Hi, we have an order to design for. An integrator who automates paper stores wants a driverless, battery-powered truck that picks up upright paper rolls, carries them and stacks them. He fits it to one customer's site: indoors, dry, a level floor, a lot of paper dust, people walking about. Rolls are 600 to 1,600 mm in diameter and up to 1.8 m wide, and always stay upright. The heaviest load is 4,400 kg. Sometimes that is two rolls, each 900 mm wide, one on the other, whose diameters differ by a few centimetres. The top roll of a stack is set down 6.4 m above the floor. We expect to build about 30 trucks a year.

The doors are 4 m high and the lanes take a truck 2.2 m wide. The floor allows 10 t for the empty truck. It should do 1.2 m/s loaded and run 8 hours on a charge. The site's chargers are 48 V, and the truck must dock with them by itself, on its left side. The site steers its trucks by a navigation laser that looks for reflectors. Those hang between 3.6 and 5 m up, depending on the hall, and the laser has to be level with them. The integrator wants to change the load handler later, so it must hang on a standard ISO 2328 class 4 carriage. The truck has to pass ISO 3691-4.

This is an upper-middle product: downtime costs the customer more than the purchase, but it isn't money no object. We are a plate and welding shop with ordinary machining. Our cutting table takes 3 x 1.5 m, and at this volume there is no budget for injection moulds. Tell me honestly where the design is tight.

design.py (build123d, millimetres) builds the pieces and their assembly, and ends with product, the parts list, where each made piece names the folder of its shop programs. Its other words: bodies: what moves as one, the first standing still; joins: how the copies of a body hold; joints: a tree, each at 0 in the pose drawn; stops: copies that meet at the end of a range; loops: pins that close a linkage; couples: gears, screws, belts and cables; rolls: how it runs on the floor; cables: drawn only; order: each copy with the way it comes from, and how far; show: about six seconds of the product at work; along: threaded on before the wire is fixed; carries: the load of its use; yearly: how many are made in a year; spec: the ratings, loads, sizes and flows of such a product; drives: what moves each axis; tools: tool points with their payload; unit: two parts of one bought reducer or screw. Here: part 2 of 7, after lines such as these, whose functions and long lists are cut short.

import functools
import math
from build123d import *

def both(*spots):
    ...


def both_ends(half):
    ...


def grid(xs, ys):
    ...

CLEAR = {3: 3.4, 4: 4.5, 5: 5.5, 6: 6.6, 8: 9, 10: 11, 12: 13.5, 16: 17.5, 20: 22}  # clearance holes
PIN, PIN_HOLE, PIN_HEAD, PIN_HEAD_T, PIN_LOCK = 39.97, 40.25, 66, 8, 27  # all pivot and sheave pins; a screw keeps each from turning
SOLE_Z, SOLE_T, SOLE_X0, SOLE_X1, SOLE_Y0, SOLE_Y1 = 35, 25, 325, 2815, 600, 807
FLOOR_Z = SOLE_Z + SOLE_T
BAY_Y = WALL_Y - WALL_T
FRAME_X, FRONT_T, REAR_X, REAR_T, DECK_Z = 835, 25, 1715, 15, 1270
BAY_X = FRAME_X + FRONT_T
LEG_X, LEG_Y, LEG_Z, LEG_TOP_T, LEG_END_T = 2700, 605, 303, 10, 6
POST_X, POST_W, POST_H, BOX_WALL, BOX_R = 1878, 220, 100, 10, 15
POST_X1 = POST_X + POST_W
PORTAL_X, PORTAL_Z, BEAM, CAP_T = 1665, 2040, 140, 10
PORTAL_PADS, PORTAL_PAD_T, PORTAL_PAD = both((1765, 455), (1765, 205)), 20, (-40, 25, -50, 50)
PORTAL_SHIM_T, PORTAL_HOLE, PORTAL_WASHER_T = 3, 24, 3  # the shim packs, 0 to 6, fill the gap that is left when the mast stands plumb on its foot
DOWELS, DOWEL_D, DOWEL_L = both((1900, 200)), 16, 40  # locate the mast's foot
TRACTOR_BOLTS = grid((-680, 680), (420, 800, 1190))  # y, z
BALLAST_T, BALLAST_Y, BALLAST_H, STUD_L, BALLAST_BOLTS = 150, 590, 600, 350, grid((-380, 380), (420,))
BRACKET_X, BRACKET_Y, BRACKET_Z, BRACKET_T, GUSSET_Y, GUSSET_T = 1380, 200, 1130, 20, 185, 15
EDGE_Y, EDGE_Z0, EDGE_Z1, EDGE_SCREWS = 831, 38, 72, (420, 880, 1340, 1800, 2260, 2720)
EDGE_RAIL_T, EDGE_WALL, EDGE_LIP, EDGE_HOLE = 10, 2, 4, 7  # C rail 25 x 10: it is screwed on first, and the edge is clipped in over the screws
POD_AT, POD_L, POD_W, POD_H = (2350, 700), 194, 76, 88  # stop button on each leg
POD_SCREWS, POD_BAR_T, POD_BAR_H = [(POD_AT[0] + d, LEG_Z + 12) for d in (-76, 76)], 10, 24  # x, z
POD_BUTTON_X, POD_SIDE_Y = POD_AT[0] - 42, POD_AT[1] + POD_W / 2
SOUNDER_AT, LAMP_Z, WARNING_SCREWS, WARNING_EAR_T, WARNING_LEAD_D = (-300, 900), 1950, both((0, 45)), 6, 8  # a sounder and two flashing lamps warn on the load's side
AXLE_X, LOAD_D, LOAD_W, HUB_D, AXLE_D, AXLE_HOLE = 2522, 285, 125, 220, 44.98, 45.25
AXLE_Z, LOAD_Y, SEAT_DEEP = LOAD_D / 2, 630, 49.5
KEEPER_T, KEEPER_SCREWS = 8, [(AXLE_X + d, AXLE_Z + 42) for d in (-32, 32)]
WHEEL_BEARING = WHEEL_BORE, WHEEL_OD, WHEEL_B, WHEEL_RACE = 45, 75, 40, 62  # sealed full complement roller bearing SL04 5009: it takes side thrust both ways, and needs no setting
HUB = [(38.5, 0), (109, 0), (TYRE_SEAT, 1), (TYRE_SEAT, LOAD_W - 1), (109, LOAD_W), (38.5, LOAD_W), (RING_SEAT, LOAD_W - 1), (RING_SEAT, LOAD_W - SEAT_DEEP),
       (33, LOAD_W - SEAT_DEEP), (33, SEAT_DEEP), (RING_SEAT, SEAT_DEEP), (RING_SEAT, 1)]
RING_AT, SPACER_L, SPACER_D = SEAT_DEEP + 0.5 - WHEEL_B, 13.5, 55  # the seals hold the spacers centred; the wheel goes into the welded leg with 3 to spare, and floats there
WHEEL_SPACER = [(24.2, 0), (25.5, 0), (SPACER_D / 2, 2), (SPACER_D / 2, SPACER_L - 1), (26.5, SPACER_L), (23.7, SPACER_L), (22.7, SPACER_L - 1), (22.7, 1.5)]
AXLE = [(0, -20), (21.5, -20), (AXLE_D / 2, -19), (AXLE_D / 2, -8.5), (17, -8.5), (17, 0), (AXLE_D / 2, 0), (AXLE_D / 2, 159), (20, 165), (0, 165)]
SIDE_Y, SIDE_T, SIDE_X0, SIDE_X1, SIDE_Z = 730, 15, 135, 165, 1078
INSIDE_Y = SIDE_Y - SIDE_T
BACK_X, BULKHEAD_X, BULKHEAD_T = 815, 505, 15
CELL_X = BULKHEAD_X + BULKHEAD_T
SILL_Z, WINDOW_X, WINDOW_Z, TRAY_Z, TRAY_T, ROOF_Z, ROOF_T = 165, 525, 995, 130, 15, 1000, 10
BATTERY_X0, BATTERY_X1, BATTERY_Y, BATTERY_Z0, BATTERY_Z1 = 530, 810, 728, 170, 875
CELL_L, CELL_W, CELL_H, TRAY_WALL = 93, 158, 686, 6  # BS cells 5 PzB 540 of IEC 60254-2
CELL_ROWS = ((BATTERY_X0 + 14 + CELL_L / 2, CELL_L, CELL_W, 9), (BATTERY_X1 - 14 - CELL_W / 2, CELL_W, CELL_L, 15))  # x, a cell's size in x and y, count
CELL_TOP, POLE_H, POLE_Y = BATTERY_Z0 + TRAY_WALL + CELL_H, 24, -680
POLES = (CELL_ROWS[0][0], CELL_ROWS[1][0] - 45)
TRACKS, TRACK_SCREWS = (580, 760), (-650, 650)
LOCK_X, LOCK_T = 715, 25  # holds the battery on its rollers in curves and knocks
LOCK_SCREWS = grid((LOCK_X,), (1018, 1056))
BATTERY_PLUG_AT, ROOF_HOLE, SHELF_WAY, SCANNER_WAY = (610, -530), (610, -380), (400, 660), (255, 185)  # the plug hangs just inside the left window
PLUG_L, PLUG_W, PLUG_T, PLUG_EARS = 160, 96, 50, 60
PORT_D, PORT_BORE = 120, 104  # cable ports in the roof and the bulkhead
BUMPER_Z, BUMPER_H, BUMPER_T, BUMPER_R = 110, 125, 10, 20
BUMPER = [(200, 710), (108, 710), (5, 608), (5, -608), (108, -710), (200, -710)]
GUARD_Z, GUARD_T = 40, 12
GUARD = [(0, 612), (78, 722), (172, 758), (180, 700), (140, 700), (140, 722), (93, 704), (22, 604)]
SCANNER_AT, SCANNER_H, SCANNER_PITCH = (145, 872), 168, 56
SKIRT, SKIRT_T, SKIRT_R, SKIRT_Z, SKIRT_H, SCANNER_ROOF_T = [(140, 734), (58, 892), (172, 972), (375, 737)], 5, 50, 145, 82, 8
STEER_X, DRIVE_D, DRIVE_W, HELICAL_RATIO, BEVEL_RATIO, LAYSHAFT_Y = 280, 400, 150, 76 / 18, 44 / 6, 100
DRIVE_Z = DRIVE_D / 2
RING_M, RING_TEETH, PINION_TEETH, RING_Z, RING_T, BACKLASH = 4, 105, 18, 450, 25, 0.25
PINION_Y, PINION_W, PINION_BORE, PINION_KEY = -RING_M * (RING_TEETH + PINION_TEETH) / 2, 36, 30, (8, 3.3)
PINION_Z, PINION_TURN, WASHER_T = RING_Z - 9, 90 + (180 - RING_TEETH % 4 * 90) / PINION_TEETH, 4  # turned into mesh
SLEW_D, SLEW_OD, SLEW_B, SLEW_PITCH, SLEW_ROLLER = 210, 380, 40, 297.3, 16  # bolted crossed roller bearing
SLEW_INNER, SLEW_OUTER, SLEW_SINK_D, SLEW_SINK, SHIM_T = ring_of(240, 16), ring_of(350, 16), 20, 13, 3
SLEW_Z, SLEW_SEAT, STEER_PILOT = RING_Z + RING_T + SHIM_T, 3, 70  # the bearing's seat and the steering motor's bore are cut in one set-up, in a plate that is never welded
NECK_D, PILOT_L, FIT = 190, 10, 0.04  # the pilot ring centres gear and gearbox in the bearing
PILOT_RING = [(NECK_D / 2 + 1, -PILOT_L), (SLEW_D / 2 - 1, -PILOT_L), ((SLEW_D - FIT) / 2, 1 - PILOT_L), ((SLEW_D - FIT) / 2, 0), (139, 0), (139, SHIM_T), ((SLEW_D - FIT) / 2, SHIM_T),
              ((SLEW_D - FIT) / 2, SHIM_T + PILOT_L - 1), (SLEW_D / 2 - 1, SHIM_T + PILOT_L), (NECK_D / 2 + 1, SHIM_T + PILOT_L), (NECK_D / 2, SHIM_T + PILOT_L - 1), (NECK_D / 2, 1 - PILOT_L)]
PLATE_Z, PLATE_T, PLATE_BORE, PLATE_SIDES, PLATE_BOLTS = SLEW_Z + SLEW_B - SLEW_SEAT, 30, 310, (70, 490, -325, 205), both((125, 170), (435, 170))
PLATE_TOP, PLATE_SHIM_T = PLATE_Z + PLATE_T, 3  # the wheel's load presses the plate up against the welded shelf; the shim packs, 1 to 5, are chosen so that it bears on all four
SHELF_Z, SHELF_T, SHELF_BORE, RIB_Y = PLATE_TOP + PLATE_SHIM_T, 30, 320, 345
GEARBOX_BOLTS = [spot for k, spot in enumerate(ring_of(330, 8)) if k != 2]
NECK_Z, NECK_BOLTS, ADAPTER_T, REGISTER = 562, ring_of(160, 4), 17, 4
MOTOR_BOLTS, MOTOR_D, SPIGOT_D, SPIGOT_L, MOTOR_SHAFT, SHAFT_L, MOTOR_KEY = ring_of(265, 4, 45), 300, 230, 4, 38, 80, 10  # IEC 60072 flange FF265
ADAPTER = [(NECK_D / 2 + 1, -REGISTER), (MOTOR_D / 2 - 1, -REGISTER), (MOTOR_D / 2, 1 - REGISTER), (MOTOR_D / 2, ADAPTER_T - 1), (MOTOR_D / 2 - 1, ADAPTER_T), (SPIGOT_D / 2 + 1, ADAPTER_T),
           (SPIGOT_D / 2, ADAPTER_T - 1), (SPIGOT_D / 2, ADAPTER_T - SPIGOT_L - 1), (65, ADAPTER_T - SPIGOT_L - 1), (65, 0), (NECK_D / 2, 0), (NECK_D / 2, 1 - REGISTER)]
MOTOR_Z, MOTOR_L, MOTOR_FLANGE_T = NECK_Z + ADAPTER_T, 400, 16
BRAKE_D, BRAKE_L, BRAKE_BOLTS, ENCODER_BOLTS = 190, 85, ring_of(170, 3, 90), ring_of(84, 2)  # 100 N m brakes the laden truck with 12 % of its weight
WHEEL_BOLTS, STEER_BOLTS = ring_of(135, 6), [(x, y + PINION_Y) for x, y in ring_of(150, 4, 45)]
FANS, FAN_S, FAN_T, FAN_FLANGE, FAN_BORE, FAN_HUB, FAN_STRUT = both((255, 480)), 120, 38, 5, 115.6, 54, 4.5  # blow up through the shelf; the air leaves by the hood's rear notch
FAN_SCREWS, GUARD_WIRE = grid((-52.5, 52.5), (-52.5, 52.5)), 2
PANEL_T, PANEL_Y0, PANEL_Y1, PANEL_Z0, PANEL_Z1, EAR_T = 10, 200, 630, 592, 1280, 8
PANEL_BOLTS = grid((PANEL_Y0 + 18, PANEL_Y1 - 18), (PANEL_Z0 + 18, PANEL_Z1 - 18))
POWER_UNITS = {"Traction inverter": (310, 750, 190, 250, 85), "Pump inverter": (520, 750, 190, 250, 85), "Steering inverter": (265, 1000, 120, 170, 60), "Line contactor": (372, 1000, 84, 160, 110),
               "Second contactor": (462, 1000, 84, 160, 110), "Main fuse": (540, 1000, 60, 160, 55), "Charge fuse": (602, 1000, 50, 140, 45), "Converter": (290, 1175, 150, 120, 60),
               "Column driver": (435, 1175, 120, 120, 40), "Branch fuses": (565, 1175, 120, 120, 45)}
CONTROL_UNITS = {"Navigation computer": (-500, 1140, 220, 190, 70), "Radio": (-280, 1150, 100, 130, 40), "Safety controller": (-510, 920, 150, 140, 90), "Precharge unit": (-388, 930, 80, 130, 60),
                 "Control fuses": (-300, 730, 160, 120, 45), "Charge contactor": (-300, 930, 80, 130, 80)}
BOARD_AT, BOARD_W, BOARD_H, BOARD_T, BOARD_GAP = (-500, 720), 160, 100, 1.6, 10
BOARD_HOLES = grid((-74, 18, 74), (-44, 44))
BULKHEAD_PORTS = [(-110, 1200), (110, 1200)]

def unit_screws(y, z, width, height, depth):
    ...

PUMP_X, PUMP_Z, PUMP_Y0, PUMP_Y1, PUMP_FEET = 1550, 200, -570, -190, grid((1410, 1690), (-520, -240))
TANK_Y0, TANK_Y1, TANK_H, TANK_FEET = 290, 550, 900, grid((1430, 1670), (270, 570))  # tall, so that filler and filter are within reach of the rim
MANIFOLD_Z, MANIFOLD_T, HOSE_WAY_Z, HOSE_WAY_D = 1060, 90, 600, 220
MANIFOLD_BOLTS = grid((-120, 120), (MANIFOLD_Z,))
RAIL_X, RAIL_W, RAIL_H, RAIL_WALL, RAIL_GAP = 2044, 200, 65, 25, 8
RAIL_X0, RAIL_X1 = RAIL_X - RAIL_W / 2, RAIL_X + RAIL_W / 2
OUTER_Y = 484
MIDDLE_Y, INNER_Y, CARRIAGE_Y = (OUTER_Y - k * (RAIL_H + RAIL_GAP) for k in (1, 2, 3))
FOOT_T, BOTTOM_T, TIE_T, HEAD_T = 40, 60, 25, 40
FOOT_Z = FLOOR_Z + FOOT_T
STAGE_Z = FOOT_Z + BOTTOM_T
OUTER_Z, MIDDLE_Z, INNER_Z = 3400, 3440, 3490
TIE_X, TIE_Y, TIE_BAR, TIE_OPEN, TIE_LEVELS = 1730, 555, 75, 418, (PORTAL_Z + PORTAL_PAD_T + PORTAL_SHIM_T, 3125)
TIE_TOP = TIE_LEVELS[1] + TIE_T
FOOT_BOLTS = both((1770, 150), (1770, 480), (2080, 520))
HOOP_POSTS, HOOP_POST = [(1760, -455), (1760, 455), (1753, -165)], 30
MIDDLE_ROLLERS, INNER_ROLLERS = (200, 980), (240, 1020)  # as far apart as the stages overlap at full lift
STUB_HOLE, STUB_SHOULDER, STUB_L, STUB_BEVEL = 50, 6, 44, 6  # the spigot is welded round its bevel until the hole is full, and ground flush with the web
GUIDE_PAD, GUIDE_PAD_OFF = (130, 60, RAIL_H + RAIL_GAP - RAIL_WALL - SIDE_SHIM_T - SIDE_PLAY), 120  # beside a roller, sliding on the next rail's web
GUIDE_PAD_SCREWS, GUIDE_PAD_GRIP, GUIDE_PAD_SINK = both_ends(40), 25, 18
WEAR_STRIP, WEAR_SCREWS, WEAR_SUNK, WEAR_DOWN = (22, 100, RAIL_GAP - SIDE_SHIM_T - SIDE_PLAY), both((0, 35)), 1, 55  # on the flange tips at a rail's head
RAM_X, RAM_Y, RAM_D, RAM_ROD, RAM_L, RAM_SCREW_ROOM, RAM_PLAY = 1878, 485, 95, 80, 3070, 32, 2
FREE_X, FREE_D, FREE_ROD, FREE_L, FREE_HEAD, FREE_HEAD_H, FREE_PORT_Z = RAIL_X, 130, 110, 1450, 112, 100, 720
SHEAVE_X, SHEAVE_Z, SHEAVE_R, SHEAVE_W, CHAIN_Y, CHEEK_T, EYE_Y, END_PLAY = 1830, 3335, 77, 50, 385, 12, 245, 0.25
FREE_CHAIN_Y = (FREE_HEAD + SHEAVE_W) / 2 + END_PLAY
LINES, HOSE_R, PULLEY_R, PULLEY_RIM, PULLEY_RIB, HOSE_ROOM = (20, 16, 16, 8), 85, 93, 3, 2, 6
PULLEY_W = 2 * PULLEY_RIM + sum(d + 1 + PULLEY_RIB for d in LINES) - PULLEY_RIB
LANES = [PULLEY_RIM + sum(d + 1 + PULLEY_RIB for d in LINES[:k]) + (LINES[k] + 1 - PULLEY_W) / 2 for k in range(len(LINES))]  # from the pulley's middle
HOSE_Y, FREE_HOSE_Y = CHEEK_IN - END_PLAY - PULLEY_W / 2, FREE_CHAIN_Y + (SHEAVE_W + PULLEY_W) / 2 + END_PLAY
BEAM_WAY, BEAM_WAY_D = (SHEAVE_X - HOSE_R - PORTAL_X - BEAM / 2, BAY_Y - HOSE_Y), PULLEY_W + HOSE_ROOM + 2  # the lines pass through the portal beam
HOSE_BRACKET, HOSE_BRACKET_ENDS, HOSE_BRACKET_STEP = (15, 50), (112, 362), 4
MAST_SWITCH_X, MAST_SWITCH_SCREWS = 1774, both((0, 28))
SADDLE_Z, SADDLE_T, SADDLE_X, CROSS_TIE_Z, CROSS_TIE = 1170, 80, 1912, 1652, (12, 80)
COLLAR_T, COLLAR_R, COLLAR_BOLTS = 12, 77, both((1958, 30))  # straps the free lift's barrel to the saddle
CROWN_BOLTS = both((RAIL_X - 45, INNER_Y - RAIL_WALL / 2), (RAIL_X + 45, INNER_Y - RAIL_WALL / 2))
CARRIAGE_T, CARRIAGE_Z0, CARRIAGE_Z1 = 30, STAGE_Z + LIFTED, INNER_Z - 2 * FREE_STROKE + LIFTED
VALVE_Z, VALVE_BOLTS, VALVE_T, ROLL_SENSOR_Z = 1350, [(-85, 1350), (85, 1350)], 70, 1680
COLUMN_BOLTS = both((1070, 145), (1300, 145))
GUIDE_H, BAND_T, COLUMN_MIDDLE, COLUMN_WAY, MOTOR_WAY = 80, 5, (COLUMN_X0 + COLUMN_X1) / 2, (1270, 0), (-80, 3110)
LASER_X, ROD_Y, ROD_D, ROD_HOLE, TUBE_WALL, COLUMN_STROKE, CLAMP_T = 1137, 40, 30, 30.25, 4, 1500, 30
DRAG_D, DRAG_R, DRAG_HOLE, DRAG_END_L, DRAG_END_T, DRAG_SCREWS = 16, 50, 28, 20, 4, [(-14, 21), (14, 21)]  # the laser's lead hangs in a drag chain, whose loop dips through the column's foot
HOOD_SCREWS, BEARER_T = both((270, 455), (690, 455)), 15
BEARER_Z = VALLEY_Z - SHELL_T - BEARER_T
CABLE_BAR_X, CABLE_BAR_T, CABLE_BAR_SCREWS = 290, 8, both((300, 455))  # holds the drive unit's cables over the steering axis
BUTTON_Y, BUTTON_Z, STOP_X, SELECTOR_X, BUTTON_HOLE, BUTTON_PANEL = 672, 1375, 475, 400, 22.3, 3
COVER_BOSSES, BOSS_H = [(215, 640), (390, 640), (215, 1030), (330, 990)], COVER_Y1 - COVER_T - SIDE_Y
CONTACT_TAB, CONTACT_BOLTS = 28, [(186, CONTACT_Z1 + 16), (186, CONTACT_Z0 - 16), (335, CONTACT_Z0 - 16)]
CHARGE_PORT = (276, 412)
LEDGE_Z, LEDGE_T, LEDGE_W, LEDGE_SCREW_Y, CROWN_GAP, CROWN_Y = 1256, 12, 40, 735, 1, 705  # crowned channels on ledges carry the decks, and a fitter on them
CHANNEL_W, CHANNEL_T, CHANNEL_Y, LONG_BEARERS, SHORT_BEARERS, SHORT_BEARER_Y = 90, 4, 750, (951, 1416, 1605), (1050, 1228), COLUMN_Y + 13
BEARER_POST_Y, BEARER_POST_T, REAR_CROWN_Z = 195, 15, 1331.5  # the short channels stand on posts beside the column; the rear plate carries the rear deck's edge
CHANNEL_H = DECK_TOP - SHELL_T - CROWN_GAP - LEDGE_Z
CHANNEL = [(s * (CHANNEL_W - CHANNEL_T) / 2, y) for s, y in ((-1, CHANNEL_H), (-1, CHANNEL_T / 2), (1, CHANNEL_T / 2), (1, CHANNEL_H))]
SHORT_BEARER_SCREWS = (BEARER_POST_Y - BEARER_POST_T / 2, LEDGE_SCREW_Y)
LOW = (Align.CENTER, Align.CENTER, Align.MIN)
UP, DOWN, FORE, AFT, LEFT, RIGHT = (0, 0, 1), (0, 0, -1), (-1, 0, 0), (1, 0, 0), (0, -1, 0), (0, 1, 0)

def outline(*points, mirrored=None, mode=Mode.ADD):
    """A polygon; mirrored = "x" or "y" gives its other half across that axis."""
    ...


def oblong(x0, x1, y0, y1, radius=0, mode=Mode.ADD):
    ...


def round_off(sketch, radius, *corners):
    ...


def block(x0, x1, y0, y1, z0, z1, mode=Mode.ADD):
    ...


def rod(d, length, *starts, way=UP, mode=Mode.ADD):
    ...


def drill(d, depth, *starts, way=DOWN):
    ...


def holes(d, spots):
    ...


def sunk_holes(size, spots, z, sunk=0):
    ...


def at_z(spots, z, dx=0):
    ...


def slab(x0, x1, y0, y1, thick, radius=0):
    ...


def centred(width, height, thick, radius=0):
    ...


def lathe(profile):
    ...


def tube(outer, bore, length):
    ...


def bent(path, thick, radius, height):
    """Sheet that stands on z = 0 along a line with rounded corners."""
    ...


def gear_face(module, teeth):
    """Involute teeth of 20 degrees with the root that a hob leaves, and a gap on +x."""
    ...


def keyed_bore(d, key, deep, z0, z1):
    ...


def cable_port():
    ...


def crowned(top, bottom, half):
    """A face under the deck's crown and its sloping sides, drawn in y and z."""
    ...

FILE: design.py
def make_bearer_post():
    with BuildPart() as post:
        add(slab(SHORT_BEARERS[0] - CHANNEL_W / 2, SHORT_BEARERS[1] + CHANNEL_W / 2, BRACKET_Z + BRACKET_T, LEDGE_Z, BEARER_POST_T))
        drill(6, 18, *[(x, LEDGE_Z, BEARER_POST_T / 2) for x in SHORT_BEARERS], way=LEFT)
    return post.part


def deck_bearer(start, screws):  # z runs across the truck, and y up from the ledge
    crown = crowned(LEDGE_Z + CHANNEL_H, LEDGE_Z, BAY_Y)
    with BuildPart() as bearer:
        with Locations((0, 0, start)):
            add(bent(CHANNEL, CHANNEL_T, CHANNEL_T, CHANNEL_Y - start))
        with BuildSketch(Plane((0, -LEDGE_Z, 0), x_dir=UP, z_dir=FORE)):
            add(crown)
        extrude(amount=CHANNEL_W, both=True, mode=Mode.INTERSECT)
        drill(CLEAR[6], CHANNEL_T, *[(0, 0, z) for z in screws], way=RIGHT)
    return bearer.part


def make_long_bearer():
    return deck_bearer(-CHANNEL_Y, (-LEDGE_SCREW_Y, LEDGE_SCREW_Y))


def make_short_bearer():
    return deck_bearer(SHORT_BEARER_Y, SHORT_BEARER_SCREWS)


def make_sounder():
    with BuildPart() as sounder:
        with BuildSketch():
            SlotOverall(110, 50, rotation=90)
        extrude(amount=WARNING_EAR_T)
        rod(70, 42)
        with Locations((0, 0, 42)):
            CounterSinkHole(8, 30, 30, 100)
        holes(CLEAR[5], WARNING_SCREWS)
    return sounder.part


def make_warning_lamp():
    with BuildPart() as lamp:
        add(centred(40, 110, WARNING_EAR_T, 12))
        add(centred(36, 72, 18, 10))
        fillet(lamp.edges().group_by(Axis.Z)[-1], 6)
        holes(CLEAR[5], WARNING_SCREWS)
    return lamp.part


def box_section(width, height, length):
    with BuildPart() as box:
        with BuildSketch():
            RectangleRounded(width, height, BOX_R)
            RectangleRounded(width - 2 * BOX_WALL, height - 2 * BOX_WALL, BOX_R - BOX_WALL, mode=Mode.SUBTRACT)
        extrude(amount=length)
    return box.part


def make_post():
    with BuildPart() as post:
        add(box_section(POST_W, POST_H, PORTAL_Z - CAP_T - LEG_Z))
        drill(5, BOX_WALL, *[(POST_W / 2, y, LAMP_Z - LEG_Z + z) for y, z in WARNING_SCREWS], way=FORE)
        drill(WARNING_LEAD_D, BOX_WALL, (POST_W / 2, 0, LAMP_Z - LEG_Z), way=FORE)
    return post.part


def make_portal_beam(milled=True):
    with BuildPart() as beam:
        add(box_section(BEAM, BEAM, 2 * BAY_Y))
        drill(BEAM_WAY_D if milled else 50, BEAM, (BEAM_WAY[0], BEAM / 2, BEAM_WAY[1]), way=LEFT)
        drill(CLEAR[20], BOX_WALL, *[(x - PORTAL_X - BEAM / 2, BEAM / 2, BAY_Y - y) for x, y in PORTAL_PADS], way=LEFT)
    return beam.part


def make_post_cap():
    return slab(PORTAL_X + BEAM, POST_X1, BAY_Y - POST_H, BAY_Y, CAP_T)


def make_portal_pad():
    with BuildPart() as pad:
        add(slab(*PORTAL_PAD, PORTAL_PAD_T))
        holes(20, [(0, 0)])
    return pad.part


def make_portal_shim():  # slotted, to slide in round its bolt
    with BuildPart() as shim:
        with BuildSketch():
            oblong(*PORTAL_PAD, 3)
            with Locations((25, 0)):
                SlotCenterToCenter(50, PORTAL_HOLE, mode=Mode.SUBTRACT)
        extrude(amount=PORTAL_SHIM_T)
    return shim.part


def make_dowel():
    with BuildPart() as dowel:
        rod(DOWEL_D, DOWEL_L)
        chamfer(dowel.edges().filter_by(GeomType.CIRCLE), 1.6)
    return dowel.part


def column_way():
    """For the cables, and the drag chain's loop."""
    with BuildSketch() as way:
        with Locations(COLUMN_WAY):
            Circle(35)
        oblong(LASER_X - DRAG_HOLE / 2, COLUMN_WAY[0], -ROD_Y - DRAG_HOLE / 2, DRAG_HOLE / 2 - ROD_Y, 10)
    return way.sketch


def make_column_bracket():
    with BuildPart() as plate:
        add(slab(BAY_X, BRACKET_X, -BRACKET_Y, BRACKET_Y, BRACKET_T))
        holes(12, COLUMN_BOLTS)
        extrude(column_way(), amount=BRACKET_T, dir=UP, mode=Mode.SUBTRACT)
    return plate.part


def make_bracket_gusset():
    with BuildPart() as gusset:
        with BuildSketch():
            outline((BAY_X, BRACKET_Z), (BAY_X, 800), (BAY_X + 30, 800), (BRACKET_X - 20, BRACKET_Z - 30), (BRACKET_X - 20, BRACKET_Z))
        extrude(amount=GUSSET_T)
    return gusset.part


def make_ballast_slab():
    with BuildPart() as ballast:
        add(slab(-BALLAST_Y, BALLAST_Y, FLOOR_Z, FLOOR_Z + BALLAST_H, BALLAST_T))
        holes(CLEAR[20], BALLAST_BOLTS)
        drill(20, 45, *[(y, FLOOR_Z + BALLAST_H, BALLAST_T / 2) for y in (-400, 400)], way=LEFT)  # for lifting eyes
    return ballast.part


def make_ballast_stud():
    with BuildPart() as stud:
        rod(20, STUD_L)
        chamfer(stud.edges().filter_by(GeomType.CIRCLE), 1.5)
    return stud.part


def make_edge_rail():  # the right one
    face = SOLE_Y1 + EDGE_RAIL_T
    with BuildPart() as rail:
        with BuildSketch(Plane.YZ.offset(SOLE_X0)):
            oblong(SOLE_Y1, face, SOLE_Z, FLOOR_Z)
            oblong(SOLE_Y1 + EDGE_WALL, face - EDGE_WALL, SOLE_Z + EDGE_WALL, FLOOR_Z - EDGE_WALL, mode=Mode.SUBTRACT)
            oblong(face - EDGE_WALL, face, SOLE_Z + EDGE_WALL + EDGE_LIP, FLOOR_Z - EDGE_WALL - EDGE_LIP, mode=Mode.SUBTRACT)
        extrude(amount=SOLE_X1 - SOLE_X0)
        drill(EDGE_HOLE, EDGE_WALL, *[(x, SOLE_Y1, SOLE_Z + SOLE_T / 2) for x in EDGE_SCREWS], way=RIGHT)
    return rail.part


def make_safety_edge():  # the right one; its switching chamber is not drawn
    face, z0, z1 = SOLE_Y1 + EDGE_RAIL_T, SOLE_Z + EDGE_WALL + EDGE_LIP, FLOOR_Z - EDGE_WALL - EDGE_LIP
    with BuildPart() as edge:
        with BuildSketch(Plane.YZ.offset(SOLE_X0)) as profile:
            oblong(face, EDGE_Y, EDGE_Z0, EDGE_Z1)
            round_off(profile, 6, (EDGE_Y, EDGE_Z0), (EDGE_Y, EDGE_Z1))
            outline((face, z0), (face - EDGE_WALL, z0), (face - EDGE_WALL, z0 - 2), (face - 4.2, z0), (face - 4.2, z1), (face - EDGE_WALL, z1 + 2), (face - EDGE_WALL, z1), (face, z1))
        extrude(amount=SOLE_X1 - SOLE_X0)
    return edge.part


def make_stop_pod():
    with BuildPart() as pod:
        for inset, mode in ((0, Mode.ADD), (BUTTON_PANEL, Mode.SUBTRACT)):
            with BuildSketch(Plane.XZ) as flank:
                half, top = POD_L / 2 - 10 - inset, POD_H - inset
                outline((half + 10, 0), (half, top), mirrored="y")
                round_off(flank, 32 - inset, (half, top), (-half, top))
            extrude(amount=POD_W / 2 - inset, both=True, mode=mode)
        drill(CLEAR[6], POD_W, *[(x - POD_AT[0], POD_W / 2, z - LEG_Z) for x, z in POD_SCREWS], way=LEFT)  # through both walls: one pod serves either leg
        drill(BUTTON_HOLE, 10, (POD_BUTTON_X - POD_AT[0], 0, POD_H))
    return pod.part


def make_pod_bar():
    with BuildPart() as bar:
        add(slab(POD_SCREWS[0][0] - 10, POD_SCREWS[1][0] + 10, LEG_Z, LEG_Z + POD_BAR_H, POD_BAR_T))
        holes(6, POD_SCREWS)
    return bar.part


# Load wheels

def make_load_hub():
    return lathe(HUB)


def make_wheel_spacer():
    return lathe(WHEEL_SPACER)


def make_load_axle():
    return lathe(AXLE)


def make_load_tyre():
    with BuildPart() as tyre:
        add(tube(LOAD_D, HUB_D, LOAD_W))
        chamfer(tyre.edges().filter_by(GeomType.CIRCLE).group_by(SortBy.RADIUS)[-1], 4)
    return tyre.part


def make_outer_ring(bore, outer, w, race):  # the rollers are drawn with the inner ring, as one band
    r = race / 2
    return lathe([(r - 2, 0.5), (outer / 2 - 0.8, 0.5), (outer / 2, 1.3), (outer / 2, w - 1.3), (outer / 2 - 0.8, w - 0.5), (r - 2, w - 0.5), (r - 2, w - 5), (r, w - 5), (r, 5), (r - 2, 5)])


def make_inner_ring(bore, outer, w, race):
    r, b = race / 2 - 0.03, bore / 2
    return lathe([(b + 0.8, 0), (b + 5, 0), (b + 5, 5.05), (r, 5.05), (r, w - 5.05), (b + 5, w - 5.05), (b + 5, w), (b + 0.8, w), (b, w - 0.8), (b, 0.8)])


def make_wheel_seal():
    lip, r = SPACER_D / 2, WHEEL_OD / 2
    return lathe([(lip, 3), (r - 5, 0), (r, 0), (r, 8), (r - 3, 8), (r - 3, 3), (lip + 3, 6), (lip, 6)])


def make_axle_keeper():
    with BuildPart() as keeper:
        add(slab(AXLE_X - 52, AXLE_X + 52, AXLE_Z + 17.2, AXLE_Z + 62, KEEPER_T, 5))
        holes(CLEAR[10], KEEPER_SCREWS)
    return keeper.part


# Tractor

def make_tractor_side():
    top = BUMPER_Z + BUMPER_H
    with BuildPart() as plate:
        with BuildSketch():
            outline((SIDE_X0, BUMPER_Z), (440, BUMPER_Z), (470, FLOOR_Z + 2), (BACK_X, FLOOR_Z + 2), (BACK_X, SILL_Z), (WINDOW_X, SILL_Z), (WINDOW_X, WINDOW_Z), (BACK_X, WINDOW_Z),
                    (BACK_X, SIDE_Z), (SIDE_X1, SIDE_Z), (SIDE_X1, top), (SIDE_X0, top))
            oblong(680, 785, 84, 112, 8, Mode.SUBTRACT)  # slot for the battery trolley's hook
        extrude(amount=SIDE_T)
        holes(5, COVER_BOSSES)
        holes(6, CONTACT_BOLTS)
        holes(12, LOCK_SCREWS)
        holes(50, [CHARGE_PORT])
        holes(24, [SCANNER_WAY])
    return plate.part


def make_back_plate():
    with BuildPart() as plate:
        with BuildSketch():
            oblong(-SIDE_Y, SIDE_Y, FLOOR_Z + 2, DECK_Z)
            cable_port()
        extrude(amount=FRAME_X - BACK_X)
        holes(20, TRACTOR_BOLTS)
    return plate.part


def make_bulkhead():
    with BuildPart() as plate:
        with BuildSketch():
            outline((INSIDE_Y, BUMPER_Z), (INSIDE_Y, SIDE_Z), (640, SIDE_Z + 60), (640, 1300), (560, BEARER_Z), mirrored="y")
        extrude(amount=BULKHEAD_T)
        holes(8, [(s * y, z) for y, z in PANEL_BOLTS for s in (-1, 1)])
        holes(PORT_D, BULKHEAD_PORTS)
    return plate.part


def make_battery_floor():
    with BuildPart() as plate:
        add(slab(CELL_X, BACK_X, -INSIDE_Y, INSIDE_Y, TRAY_T))
        holes(8, grid(TRACKS, TRACK_SCREWS))
    return plate.part


def make_battery_roof():
    with BuildPart() as plate:
        add(slab(CELL_X, BACK_X, -INSIDE_Y, INSIDE_Y, ROOF_T))
        holes(PORT_D, [ROOF_HOLE])
        holes(6, [(BATTERY_PLUG_AT[0] + d, BATTERY_PLUG_AT[1]) for d in (-PLUG_EARS, PLUG_EARS)])
    return plate.part


def make_drive_shelf():
    with BuildPart() as shelf:
        with BuildSketch():
            outline((BULKHEAD_X, INSIDE_Y), (185, INSIDE_Y), (185, 640), (68, 560), mirrored="x")
            with Locations(*both((SHELF_WAY[0], INSIDE_Y))):
                SlotCenterToCenter(2 * (INSIDE_Y - SHELF_WAY[1]), 90, rotation=90, mode=Mode.SUBTRACT)  # cable ways
            oblong(STEER_X - 75, STEER_X + 75, PINION_Y - 75, 0, 20, Mode.SUBTRACT)  # for the steering motor
        extrude(amount=SHELF_T)
        holes(SHELF_BORE, [(STEER_X, 0)])
        holes(CLEAR[16], PLATE_BOLTS)
        holes(FAN_BORE - 5.6, FANS)
        drill(4, 16, *[(x + u, y + v, SHELF_T) for x, y in FANS for u, v in FAN_SCREWS])
    return shelf.part


def make_drive_plate(machined=True):
    with BuildPart() as plate:
        add(slab(*PLATE_SIDES, PLATE_T, 20))
        holes(PLATE_BORE, [(STEER_X, 0)])
        holes(STEER_PILOT if machined else STEER_PILOT - 6, [(STEER_X, PINION_Y)])
        holes(12, [(STEER_X + x, y) for x, y in SLEW_OUTER])
        holes(10, [(STEER_X + x, y) for x, y in STEER_BOLTS])
        holes(16, PLATE_BOLTS)
        if machined:
            drill(SLEW_OD + FIT, SLEW_SEAT, (STEER_X, 0, 0), way=UP)
    return plate.part


def make_drive_shim():
    return tube(60, CLEAR[16], PLATE_SHIM_T)


def make_fan_frame():  # the air leaves past the struts, at z = 0
    with BuildPart() as frame:
        with BuildSketch(Plane.XY, Plane.XY.offset(FAN_T - FAN_FLANGE)):
            RectangleRounded(FAN_S, FAN_S, 6)
        extrude(amount=FAN_FLANGE)
        rod(FAN_S - 0.4, FAN_T)
        holes(FAN_BORE, [(0, 0)])
        rod(FAN_HUB, FAN_STRUT)
        for turn in (0, 90):
            Box(FAN_BORE + 1, FAN_STRUT, FAN_STRUT, rotation=(0, 0, turn), align=LOW)
        holes(4.3, FAN_SCREWS)
    return frame.part


def make_fan_rotor():  # its blades are flat
    z0, z1 = FAN_STRUT + 0.4, FAN_T - 0.5
    with BuildPart() as rotor:
        with Locations(*[Rot(0, 0, 72 * k) * Pos(FAN_BORE / 3, 0, (z0 + z1) / 2) * Rot(40, 0, 0) for k in range(5)]):
            Box(FAN_BORE / 2.5, 40, 1.6)
        rod(FAN_BORE - 3, FAN_T, mode=Mode.INTERSECT)
        rod(FAN_HUB, z1 - z0, (0, 0, z0))
    return rotor.part


def make_fan_guard():  # its wires are square
    with BuildPart() as guard:
        with BuildSketch():
            for r in range(57, 8, -8):
                Circle(r)
                Circle(r - GUARD_WIRE, mode=Mode.SUBTRACT)
            for turn in (45, 135):
                Rectangle(148, GUARD_WIRE, rotation=turn)
            with Locations(*FAN_SCREWS):
                Circle(4.5)
        extrude(amount=GUARD_WIRE)
        holes(CLEAR[4], FAN_SCREWS)
    return guard.part


def make_shelf_rib():
    with BuildPart() as rib:
        with BuildSketch():
            outline((BULKHEAD_X, SHELF_Z), (BULKHEAD_X, 170), (BULKHEAD_X - 40, 170), (80, SHELF_Z - 40), (80, SHELF_Z))
        extrude(amount=SIDE_T)
    return rib.part


def make_bumper():
    return bent(BUMPER, BUMPER_T, BUMPER_R, BUMPER_H)


def make_guard_rail():
    with BuildPart() as rail:
        with BuildSketch() as flat:
            outline(*GUARD, *[(x, -y) for x, y in GUARD[::-1]])
            round_off(flat, 60, *both(*GUARD[:2]))
        extrude(amount=GUARD_T)
    return rail.part


def make_guard_post():
    return slab(-15, 15, GUARD_Z + GUARD_T, BUMPER_Z, BUMPER_T)


def make_scanner_roof():
    with BuildPart() as roof:
        with BuildSketch() as flat:
            corners = [(54, 893), (172.5, 976)]
            outline((SIDE_X0 + 3, SIDE_Y), (384, SIDE_Y), *corners[::-1])
            round_off(flat, SKIRT_R + SKIRT_T, *corners)
        extrude(amount=SCANNER_ROOF_T)
        holes(CLEAR[5], [(SCANNER_AT[0] + d, SCANNER_AT[1]) for d in (-SCANNER_PITCH / 2, SCANNER_PITCH / 2)])
    return roof.part


def make_scanner_skirt():
    return bent(SKIRT, SKIRT_T, SKIRT_R, SKIRT_H)


def make_hood_bearer():
    with BuildPart() as bearer:
        add(slab(HOOD_SCREWS[0][0] - 25, HOOD_SCREWS[-1][0] + 25, -25, 25, BEARER_T))
        holes(6, [(x, 0) for x, y in HOOD_SCREWS + CABLE_BAR_SCREWS if y > 0])
    return bearer.part


def make_cable_bar():
    with BuildPart() as bar:
        add(slab(CABLE_BAR_X - 32, CABLE_BAR_X + 32, -480, 480, CABLE_BAR_T, 6))
        holes(CLEAR[6], CABLE_BAR_SCREWS)
        holes(9, both(*grid((CABLE_BAR_X - 22, CABLE_BAR_X + 22), (90, 150, 210))))  # for cable ties
    return bar.part


def make_battery_lock():
    with BuildPart() as lock:
        with BuildSketch():
            outline((LOCK_X - 20, 845), (LOCK_X + 20, 845), (LOCK_X + 20, 960), (LOCK_X + 95, 960), (LOCK_X + 95, 998), (LOCK_X + 20, 998), (LOCK_X + 20, SIDE_Z), (LOCK_X - 20, SIDE_Z))
        extrude(amount=LOCK_T)
        holes(CLEAR[12], LOCK_SCREWS)
    return lock.part


def make_battery():
    with BuildPart() as battery:
        block(BATTERY_X0, BATTERY_X1, -BATTERY_Y, BATTERY_Y, BATTERY_Z0, BATTERY_Z1)
        block(BATTERY_X0 + TRAY_WALL, BATTERY_X1 - TRAY_WALL, TRAY_WALL - BATTERY_Y, BATTERY_Y - TRAY_WALL, BATTERY_Z1 - 55, BATTERY_Z1, Mode.SUBTRACT)
        drill(34, 2 * BATTERY_Y, ((BATTERY_X0 + BATTERY_X1) / 2 + 15, BATTERY_Y, BATTERY_Z1 - 28), way=LEFT)  # lifting eyes
        for x, wide, long, count in CELL_ROWS:
            cells = [(x, long * (k - (count - 1) / 2)) for k in range(count)]
            with Locations(*at_z(cells, CELL_TOP - 60)):
                Box(wide - 2, long - 2, 60, align=LOW)
            rod(30, POLE_H, *at_z(cells, CELL_TOP))  # filler caps
        rod(24, POLE_H, *at_z(grid(POLES, (POLE_Y,)), CELL_TOP))  # the end poles; the links between cells are not drawn
    return battery.part


def make_roller_track():
    high = BATTERY_Z0 - TRAY_Z - TRAY_T
    with BuildPart() as track:
        block(-22, 22, -700, 700, 0, 10)
        for s in (-1, 1):
            block(s * 18, s * 22, -700, 700, 10, high - 5)
        rod(20, 36, *[(-18, 100 * k, high - 10) for k in range(-6, 7)], way=AFT)
        holes(10, grid((0,), TRACK_SCREWS))
    return track.part


def make_battery_plug():
    with BuildPart() as plug:
        block(-PLUG_EARS - 12, PLUG_EARS + 12, -20, 20, 0, EAR_T)
        Box(PLUG_W, PLUG_L, PLUG_T, align=LOW)
        holes(CLEAR[6], both_ends(PLUG_EARS))
    return plug.part


def make_safety_scanner():  # stands on its mounting face
    with BuildPart() as scanner:
        add(slab(-48, 48, -48, 48, 102, 34))
        with BuildSketch(Plane.XZ):
            outline((0, 102), (43, 102), (36, SCANNER_H - 14), (48, SCANNER_H - 12), (48, SCANNER_H - 4), (42, SCANNER_H), (0, SCANNER_H))
        revolve(axis=Axis.Z)
        drill(5, 12, *at_z(both_ends(SCANNER_PITCH / 2), 0), way=UP)
    return scanner.part


def make_height_encoder():
    with BuildPart() as encoder:
        block(-30, 30, -62, 62, 0, EAR_T)
        block(-38, 38, -38, 38, 0, 76)
        rod(14, 14, (-10, 0, 76))
        holes(CLEAR[6], both((0, 52)))
    return encoder.part


# Drive unit; its pieces stand about the steering axis

def make_slewing_outer_ring():
    p, h, c = SLEW_PITCH / 2 + 0.25, SLEW_ROLLER * 0.707, SLEW_B / 2
    with BuildPart() as ring:
        add(lathe([(p, 0), (SLEW_OD / 2, 0), (SLEW_OD / 2, SLEW_B), (p, SLEW_B), (p, c + h), (p + h, c), (p, c - h)]))
        chamfer(ring.edges().filter_by(GeomType.CIRCLE).group_by(SortBy.RADIUS)[-1], 2)
        with Locations(*at_z(SLEW_OUTER, SLEW_B)):
            CounterBoreHole(7, SLEW_SINK_D / 2, SLEW_SINK)
    return ring.part


def make_slewing_inner_ring():
    p, h, c = SLEW_PITCH / 2, SLEW_ROLLER * 0.707, SLEW_B / 2
    with BuildPart() as ring:
        add(lathe([(SLEW_D / 2, 0), (p - 0.25, 0), (p - 0.25, c - h), (p, c - h), (p + h, c), (p, c + h), (p - 0.25, c + h), (p - 0.25, SLEW_B), (SLEW_D / 2, SLEW_B)]))
        chamfer(ring.edges().filter_by(GeomType.CIRCLE).group_by(SortBy.RADIUS)[0], 2)
        holes(12, SLEW_INNER)
    return ring.part


def make_pilot_ring():
    with BuildPart() as ring:
        add(lathe(PILOT_RING))
        holes(CLEAR[12], SLEW_INNER)
    return ring.part


def ring_gear(face, bore=SLEW_D):
    with BuildPart() as gear:
        extrude(face, amount=RING_T, dir=UP)
        holes(bore, [(0, 0)])
        holes(CLEAR[12], SLEW_INNER)
        drill(SLEW_SINK_D, SLEW_SINK, *at_z(SLEW_INNER, 0), way=UP)
        holes(12, GEARBOX_BOLTS)
    return gear.part


def make_steering_gear():
    return ring_gear(gear_face(RING_M, RING_TEETH))


def pinion(module, teeth, width, bore, key, deep):
    with BuildPart() as gear:
        extrude(gear_face(module, teeth), amount=width, dir=UP)
        keyed_bore(bore, key, deep, 0, width)  # DIN 6885 keyway
    return gear.part


def make_steering_pinion():
    return pinion(RING_M, PINION_TEETH, PINION_W, PINION_BORE, *PINION_KEY)


def make_end_washer():
    return tube(40, CLEAR[8], WASHER_T)


def make_gearbox_housing():
    with BuildPart() as housing:
        rod(240, 100, (0, 80, DRIVE_Z), way=RIGHT)
        block(-100, 100, 80, 168, DRIVE_Z, RING_Z - 25)
        rod(370, 25, (0, 0, RING_Z - 25))
        rod(NECK_D - FIT, NECK_Z - RING_Z, (0, 0, RING_Z))
        drill(80.2, 80, (0, 80, DRIVE_Z), way=RIGHT)
        drill(191, 20, (0, 116, DRIVE_Z), way=RIGHT)
        drill(60.2, 70, (0, 0, NECK_Z))
        drill(30.2, NECK_Z - RING_Z + 10, (0, 0, NECK_Z))
        drill(42, 16.5, (0, 0, RING_Z - 4))
        drill(30.2, RING_Z - DRIVE_Z - 55, (0, LAYSHAFT_Y, RING_Z - 4))
        drill(36, 46, (0, LAYSHAFT_Y, DRIVE_Z + 50), way=UP)
        drill(163, 16.5, (0, LAYSHAFT_Y, RING_Z - 4))
        drill(10, 22, *at_z(NECK_BOLTS, NECK_Z))
        drill(CLEAR[12], 25, *at_z(GEARBOX_BOLTS, RING_Z))
    return housing.part


def make_gearbox_input():
    with BuildPart() as sleeve:
        rod(60, 68, (0, 0, NECK_Z - 69.8))
        rod(30, NECK_Z - RING_Z - 49, (0, 0, RING_Z - 20))
        rod(38, 16, (0, 0, RING_Z - 20.25))  # helical pinion
        keyed_bore(MOTOR_SHAFT, MOTOR_KEY, 3.3, MOTOR_Z - SHAFT_L - 2, NECK_Z)
    return sleeve.part


def make_gearbox_layshaft():
    with BuildPart() as shaft:
        rod(160.5, 16, (0, 0, RING_Z - 20.25))  # helical wheel
        rod(30, RING_Z - DRIVE_Z - 60, (0, 0, DRIVE_Z + 52))  # ends in the bevel pinion
    return shaft.part


def make_gearbox_output():  # z runs along the axle, from the wheel's middle
    with BuildPart() as hub:
        rod(90, 18, (0, 0, 42))
        rod(170, 19, (0, 0, 60))
        rod(80, 80, (0, 0, 79))
        rod(190, 19.6, (0, 0, 116.2))  # bevel wheel
        drill(16, 19, *at_z(WHEEL_BOLTS, 79))
    return hub.part


def make_drive_wheel():
    r, w = DRIVE_D / 2, DRIVE_W / 2
    with BuildPart() as wheel:
        add(lathe([(45.05, 42), (125, 42), (135, -w), (r - 5, -w), (r, 5 - w), (r, w - 5), (r - 5, w), (100, w), (95, 60), (45.05, 60)]))
        holes(CLEAR[16], WHEEL_BOLTS)
    return wheel.part


def make_motor_adapter():
    with BuildPart() as plate:
        add(lathe(ADAPTER))
        holes(CLEAR[10], NECK_BOLTS)
        holes(12, MOTOR_BOLTS)
    return plate.part


def make_traction_stator():
    with BuildPart() as motor:
        rod(MOTOR_D, MOTOR_FLANGE_T)
        rod(SPIGOT_D - FIT, SPIGOT_L, way=DOWN)
        rod(228, MOTOR_L)
        block(-55, 55, 100, 140, MOTOR_L - 110, MOTOR_L - 20)  # terminals
        drill(190, SPIGOT_L + 13, (0, 0, -SPIGOT_L), way=UP)
        drill(151, MOTOR_L - 110, (0, 0, 55), way=UP)
        holes(MOTOR_SHAFT + 0.1, [(0, 0)])
        drill(CLEAR[12], MOTOR_FLANGE_T, *at_z(MOTOR_BOLTS, 0), way=UP)
        drill(8, 20, *at_z(BRAKE_BOLTS, MOTOR_L))
    return motor.part


def make_traction_rotor():
    with BuildPart() as rotor:
        rod(MOTOR_SHAFT, SHAFT_L + MOTOR_L + 50, (0, 0, -SHAFT_L))
        rod(150, MOTOR_L - 111, (0, 0, 55.5))
        rod(15, BRAKE_L - 5, (0, 0, MOTOR_L + 50))
        for z0, z1 in ((5 - SHAFT_L, -20), (MOTOR_L + 12, MOTOR_L + 40)):  # keys
            block(0, MOTOR_SHAFT / 2 + 3, -MOTOR_KEY / 2, MOTOR_KEY / 2, z0, z1)
    return rotor.part


def make_brake_body():
    with BuildPart() as brake:
        rod(BRAKE_D, BRAKE_L)
        drill(151, 11.6, (0, 0, 11), way=UP)
        holes(62, [(0, 0)])
        holes(8.4, BRAKE_BOLTS)
        drill(5, 12, *at_z(ENCODER_BOLTS, BRAKE_L))
    return brake.part


def make_brake_disc():
    with BuildPart() as disc:
        rod(149, 11, (0, 0, 11.3))
        rod(58, 30, (0, 0, 11.3))
        keyed_bore(MOTOR_SHAFT, MOTOR_KEY, 3.3, 11, 42)
    return disc.part


def make_motor_encoder():
    with BuildPart() as encoder:
        rod(100, 4)
        rod(62, 52)
        drill(15.1, 47, way=UP)
        holes(CLEAR[5], ENCODER_BOLTS)
    return encoder.part

def make_steering_motor():  # z = 0 lies on the drive plate
    with BuildPart() as motor:
        rod(STEER_PILOT - FIT, 59, way=DOWN)
        add(slab(-66, 66, -66, 66, 12, 10))
        rod(105, 130)
        rod(120, 190, (0, 0, 130))
        rod(84, 60, (0, 0, 320))
        drill(PINION_BORE + 0.1, 120, (0, 0, -59), way=UP)
        drill(CLEAR[10], 12, *[(x, y - PINION_Y, 12) for x, y in STEER_BOLTS])
    return motor.part


def keyed_shaft(d, length, key, collar, hub, screw):
    """An output shaft from z = 0: a keyed seat for a hub, a collar behind it, a tapped end."""
    with BuildPart() as shaft:
        rod(d - 0.02, length, (0, 0, 0.5))
        rod(collar, 6, (0, 0, hub))
        block(0, d / 2 + 2.5, -key / 2, key / 2, 2, hub - 2)
        drill(screw, 22, way=UP)
    return shaft.part


def make_steering_output():
    return keyed_shaft(PINION_BORE, 155, PINION_KEY[0], 38, PINION_W, 8)


def panel(units):
    with BuildPart() as plate:
        s = 1 if units is POWER_UNITS else -1
        add(slab(s * PANEL_Y0, s * PANEL_Y1, PANEL_Z0, PANEL_Z1, PANEL_T, 8))
        holes(CLEAR[8], [(s * y, z) for y, z in PANEL_BOLTS])
        holes(6, [spot for unit in units.values() for spot in unit_screws(*unit)])
        if units is CONTROL_UNITS:
            holes(3, [(BOARD_AT[0] - y, BOARD_AT[1] + z) for y, z in BOARD_HOLES])
    return plate.part


def make_power_panel():
    return panel(POWER_UNITS)


def make_control_panel():
    return panel(CONTROL_UNITS)


def make_panel_unit(name):
    """A boxed unit on a base with two ears; its sockets and studs look away from the panel."""
    y, z, width, height, depth = {**POWER_UNITS, **CONTROL_UNITS}[name]
    with BuildPart() as unit:
        add(slab(y - width / 2, y + width / 2, z - height / 2, z + height / 2, -EAR_T, 5))
        add(slab(y - width / 2 + 2, y + width / 2 - 2, z - height / 2 + 22, z + height / 2 - 22, -depth, 6))
        rod(14, 12, *[(y + 24 * (k - (width // 40 - 1) / 2), z + d, -depth) for k in range(width // 40) for d in (-20, 20)], way=DOWN)
        holes(CLEAR[6], unit_screws(y, z, width, height, depth))
    return unit.part


def make_driver_board():
    with BuildPart() as board:
        add(slab(-BOARD_W / 2, BOARD_W / 2, -BOARD_H / 2, BOARD_H / 2, BOARD_T))
        holes(3.2, BOARD_HOLES)
    return board.part


def make_board_spacer():
    return tube(6, 3.2, BOARD_GAP)


# Hydraulic power unit

def make_pump_motor():
    with BuildPart() as motor:
        rod(250, PUMP_Y1 - PUMP_Y0, (PUMP_X, PUMP_Y0, PUMP_Z), way=RIGHT)
        for y in {y for _, y in PUMP_FEET}:
            block(PUMP_X - 155, PUMP_X + 155, y - 25, y + 25, FLOOR_Z, FLOOR_Z + 15)
            block(PUMP_X - 90, PUMP_X + 90, y - 25, y + 25, FLOOR_Z, PUMP_Z)
        block(PUMP_X - 50, PUMP_X + 50, PUMP_Y0 + 40, PUMP_Y0 + 170, PUMP_Z, PUMP_Z + 160)  # terminals
        holes(CLEAR[10], PUMP_FEET)
        drill(82.6, 10, (PUMP_X, PUMP_Y1, PUMP_Z), way=LEFT)  # SAE A pilot
        drill(10, 25, *[(PUMP_X + d, PUMP_Y1, PUMP_Z) for d in (-53, 53)], way=LEFT)
    return motor.part


def make_gear_pump():  # SAE A flange, two holes 106 apart
    with BuildPart() as pump:
        with BuildSketch():
            SlotOverall(135, 60)
        extrude(amount=15)
        add(slab(-40, 40, -55, 55, 125, 20))
        rod(82.5, 7, way=DOWN)
        holes(CLEAR[10], both_ends(53))
    return pump.part


def make_oil_tank():
    with BuildPart() as tank:
        add(slab(PUMP_X - 150, PUMP_X + 150, TANK_Y0, TANK_Y1, TANK_H, 25))
        block(PUMP_X - 140, PUMP_X + 140, TANK_Y0 - 38, TANK_Y1 + 38, 0, 15)
        rod(110, 70, (PUMP_X, TANK_Y0 + 75, TANK_H))  # return filter
        rod(60, 50, (PUMP_X, TANK_Y1 - 55, TANK_H))  # filler and breather
        holes(CLEAR[10], TANK_FEET)
    return tank.part


def valve_block(width, height, thick, coils, bolts):
    with BuildPart() as valves:
        Box(width, height, thick, align=LOW)
        rod(38, 65, *[(46 * (k - (coils - 1) / 2), height / 2, thick / 2) for k in range(coils)], way=RIGHT)
        holes(CLEAR[10], both_ends(bolts))
    return valves.part


def make_valve_manifold():
    return valve_block(280, 120, MANIFOLD_T, 6, MANIFOLD_BOLTS[1][0])


def make_clamp_valve():
    return valve_block(210, 130, VALVE_T, 2, VALVE_BOLTS[1][0])


# Mast

def rail(z0, z1, stubs=(), strips=True):
    with BuildPart() as channel:
        with BuildSketch(Plane.XY.offset(z0)):
            oblong(-RAIL_W / 2, RAIL_W / 2, 0, RAIL_H)
            oblong(RAIL_WALL - RAIL_W / 2, RAIL_W / 2 - RAIL_WALL, RAIL_WALL, RAIL_H, mode=Mode.SUBTRACT)
        extrude(amount=z1 - z0)
        if stubs:
            drill(STUB_HOLE, RAIL_WALL, *[(0, 0, z) for z in stubs], way=RIGHT)
            drill(8, 18, *[(x, 0, stubs[0] + GUIDE_PAD_OFF) for x, _ in GUIDE_PAD_SCREWS], way=RIGHT)
        if strips:
            drill(5, 15, *[(x, RAIL_H, z1 - WEAR_DOWN + z) for x, _ in both_ends((RAIL_W - RAIL_WALL) / 2) for _, z in WEAR_SCREWS], way=LEFT)
    return channel.part


def make_outer_rail():
    return rail(FOOT_Z, OUTER_Z)


def make_middle_rail():
    return rail(STAGE_Z, MIDDLE_Z, MIDDLE_ROLLERS)


def make_inner_rail():
    with BuildPart() as channel:
        add(rail(STAGE_Z, INNER_Z, INNER_ROLLERS, strips=False))
        drill(10, 26, *[(x - RAIL_X, INNER_Y - y, INNER_Z) for x, y in CROWN_BOLTS if y > 0])
    return channel.part


def make_mast_foot():
    with BuildPart() as plate:
        add(slab(TIE_X, RAIL_X1, -TIE_Y, TIE_Y, FOOT_T, 20))
        holes(CLEAR[20], FOOT_BOLTS)
        holes(DOWEL_D + 0.25, DOWELS)
        holes(CLEAR[16], both((RAM_X, RAM_Y)))
        holes(RAM_SCREW_ROOM, [(FREE_X, 0)])
        drill(5, 18, *at_z(MAST_SWITCH_SCREWS, FOOT_T, MAST_SWITCH_X))
    return plate.part


def make_outer_tie():
    hoses = PULLEY_W / 2 + HOSE_ROOM
    with BuildPart() as tie:
        with BuildSketch() as flat:
            outline((TIE_X, TIE_Y), (RAIL_X1, TIE_Y), (RAIL_X1, OUTER_Y), (RAIL_X0, OUTER_Y), (RAIL_X0, TIE_OPEN), (TIE_X + TIE_BAR, TIE_OPEN), mirrored="x")
            round_off(flat, 130, *both((TIE_X, TIE_Y)))
            with Locations(*both((RAIL_X0, OUTER_Y))):
                Circle(6, mode=Mode.SUBTRACT)  # relief for the rail's corner
            oblong(TIE_X - 20, SHEAVE_X - HOSE_R + LINES[0] / 2 + HOSE_ROOM, HOSE_Y - hoses, HOSE_Y + hoses, 10, Mode.SUBTRACT)
        extrude(amount=TIE_T)
        holes(RAM_D + 2 * RAM_PLAY, both((RAM_X, RAM_Y)))
        holes(20, both((SHEAVE_X - SHEAVE_R, CHAIN_Y)))
        holes(PORTAL_HOLE, PORTAL_PADS)
    return tie.part


def make_anchor_gusset():
    with BuildPart() as gusset:
        with BuildSketch():
            outline((1790, TIE_TOP), (RAIL_X0, TIE_TOP), (RAIL_X0, 3290), (1915, 3290), (1905, 3262), (1790, 3262))
        extrude(amount=GUSSET_T)
    return gusset.part


def make_rail_doubler():
    return slab(RAIL_X - 20, RAIL_X1, OUTER_Z - 110, OUTER_Z - 10, 12, 4)


def make_hoop_post():
    return slab(-HOOP_POST / 2, HOOP_POST / 2, -HOOP_POST / 2, HOOP_POST / 2, OUTER_Z - TIE_TOP)


def make_top_hoop():
    end = RAM_X - RAM_D / 2 - RAM_PLAY  # the rams are lowered in past its ends
    with BuildPart() as hoop:
        with BuildSketch() as flat:
            outline((1665, 530), (end, 530), (end, 438), (1728, 438), (1728, 262), (1752, 238), mirrored="x")
            round_off(flat, 110, *both((1665, 530)))
        extrude(amount=TIE_T)
    return hoop.part


def make_middle_foot():
    with BuildPart() as tie:
        with BuildSketch() as flat:
            outline((1815, MIDDLE_Y), (RAIL_X1, MIDDLE_Y), (RAIL_X1, MIDDLE_Y - RAIL_H), (1868, MIDDLE_Y - RAIL_H), mirrored="x")
            round_off(flat, 20, *both((1868, MIDDLE_Y - RAIL_H), (1815, MIDDLE_Y)))
        extrude(amount=BOTTOM_T)
    return tie.part


def make_middle_head():
    with BuildPart() as tie:
        with BuildSketch() as flat:
            outline((1765, 528), (RAIL_X1, 528), (RAIL_X1, MIDDLE_Y - RAIL_H), (RAIL_X0, MIDDLE_Y - RAIL_H), (RAIL_X0, HOSE_BRACKET_ENDS[1] + 4), (SADDLE_X - 4, HOSE_BRACKET_ENDS[1] + 4), mirrored="x")
            oblong(RAIL_X0 + RAIL_WALL - 1, RAIL_X1 - RAIL_WALL + 1, RAIL_WALL - MIDDLE_Y - 1, MIDDLE_Y - RAIL_WALL + 1, 4, Mode.SUBTRACT)  # lets the inner stage's rollers and pads in
            round_off(flat, 70, *both((1765, 528)))
        extrude(amount=HEAD_T)
        sunk_holes(12, both((RAM_X - 18, RAM_Y), (RAM_X + 18, RAM_Y)), HEAD_T)
    return tie.part


def hanger(half, thick, hole):
    with BuildPart() as lug:
        with BuildSketch():
            Circle(half)
            oblong(-half, half, 0, MIDDLE_Z - SHEAVE_Z)
        extrude(amount=thick)
        holes(hole, [(0, 0)])
    return lug.part


def make_sheave_cheek():
    with BuildPart() as cheek:
        add(hanger(58, CHEEK_T, PIN_HOLE))
        holes(6, [(0, PIN_LOCK)])
    return cheek.part


def make_lifting_eye():
    return hanger(64, 15, 76)


def make_inner_foot():
    with BuildPart() as tie:
        add(slab(RAIL_X0, RAIL_X1, -INNER_Y, INNER_Y, BOTTOM_T))
        holes(CLEAR[16], [(FREE_X, 0)])
    return tie.part


def make_ram_saddle():  # its ears are thin where the hoses pass
    ear = RAIL_X0 - CROSS_TIE[0]
    with BuildPart() as saddle:
        with BuildSketch():
            outline((SADDLE_X, CARRIAGE_Y - 25), (ear, CARRIAGE_Y - 5), (ear, INNER_Y - 20), (RAIL_X0, INNER_Y - 20), (RAIL_X0, INNER_Y - RAIL_H), (RAIL_X0 + 18, INNER_Y - RAIL_H),
                    (RAIL_X0 + 18, CARRIAGE_Y - CARRIAGE_T - 6), (FREE_X - 15, 210), mirrored="x")
            with Locations((FREE_X, 0)):
                Circle(FREE_D / 2 + 2, mode=Mode.SUBTRACT)
            with Locations(*both((RAIL_X0, INNER_Y - RAIL_H))):
                Circle(3, mode=Mode.SUBTRACT)  # relief for the rail's corner
        extrude(amount=SADDLE_T)
        holes(CLEAR[20], both((FREE_X - SHEAVE_R, FREE_CHAIN_Y)))
        holes(50, [(FREE_X - HOSE_R, FREE_HOSE_Y + (LANES[1] + LANES[3]) / 2 - 2)])  # for the clamp's lines
        drill(12, 30, *at_z(COLLAR_BOLTS, SADDLE_T))
    return saddle.part


def make_ram_collar():
    (x, _), (_, y) = COLLAR_BOLTS
    with BuildPart() as collar:
        with BuildSketch():
            with Locations((FREE_X, 0)):
                Circle(COLLAR_R)
            oblong(x - 22, FREE_X, -y - 20, y + 20, 8)
        extrude(amount=COLLAR_T)
        holes(FREE_D + 0.6, [(FREE_X, 0)])
        holes(CLEAR[12], COLLAR_BOLTS)
    return collar.part


def make_cross_tie():
    return slab(-CROSS_TIE[0] / 2, CROSS_TIE[0] / 2, -CROSS_TIE[1] / 2, CROSS_TIE[1] / 2, 2 * INNER_Y)


def make_crown_plate():
    with BuildPart() as plate:
        add(slab(RAIL_X0 - 5, RAIL_X1, -INNER_Y - 22, INNER_Y + 22, TIE_T, 10))
        sunk_holes(10, CROWN_BOLTS, TIE_T)
    return plate.part
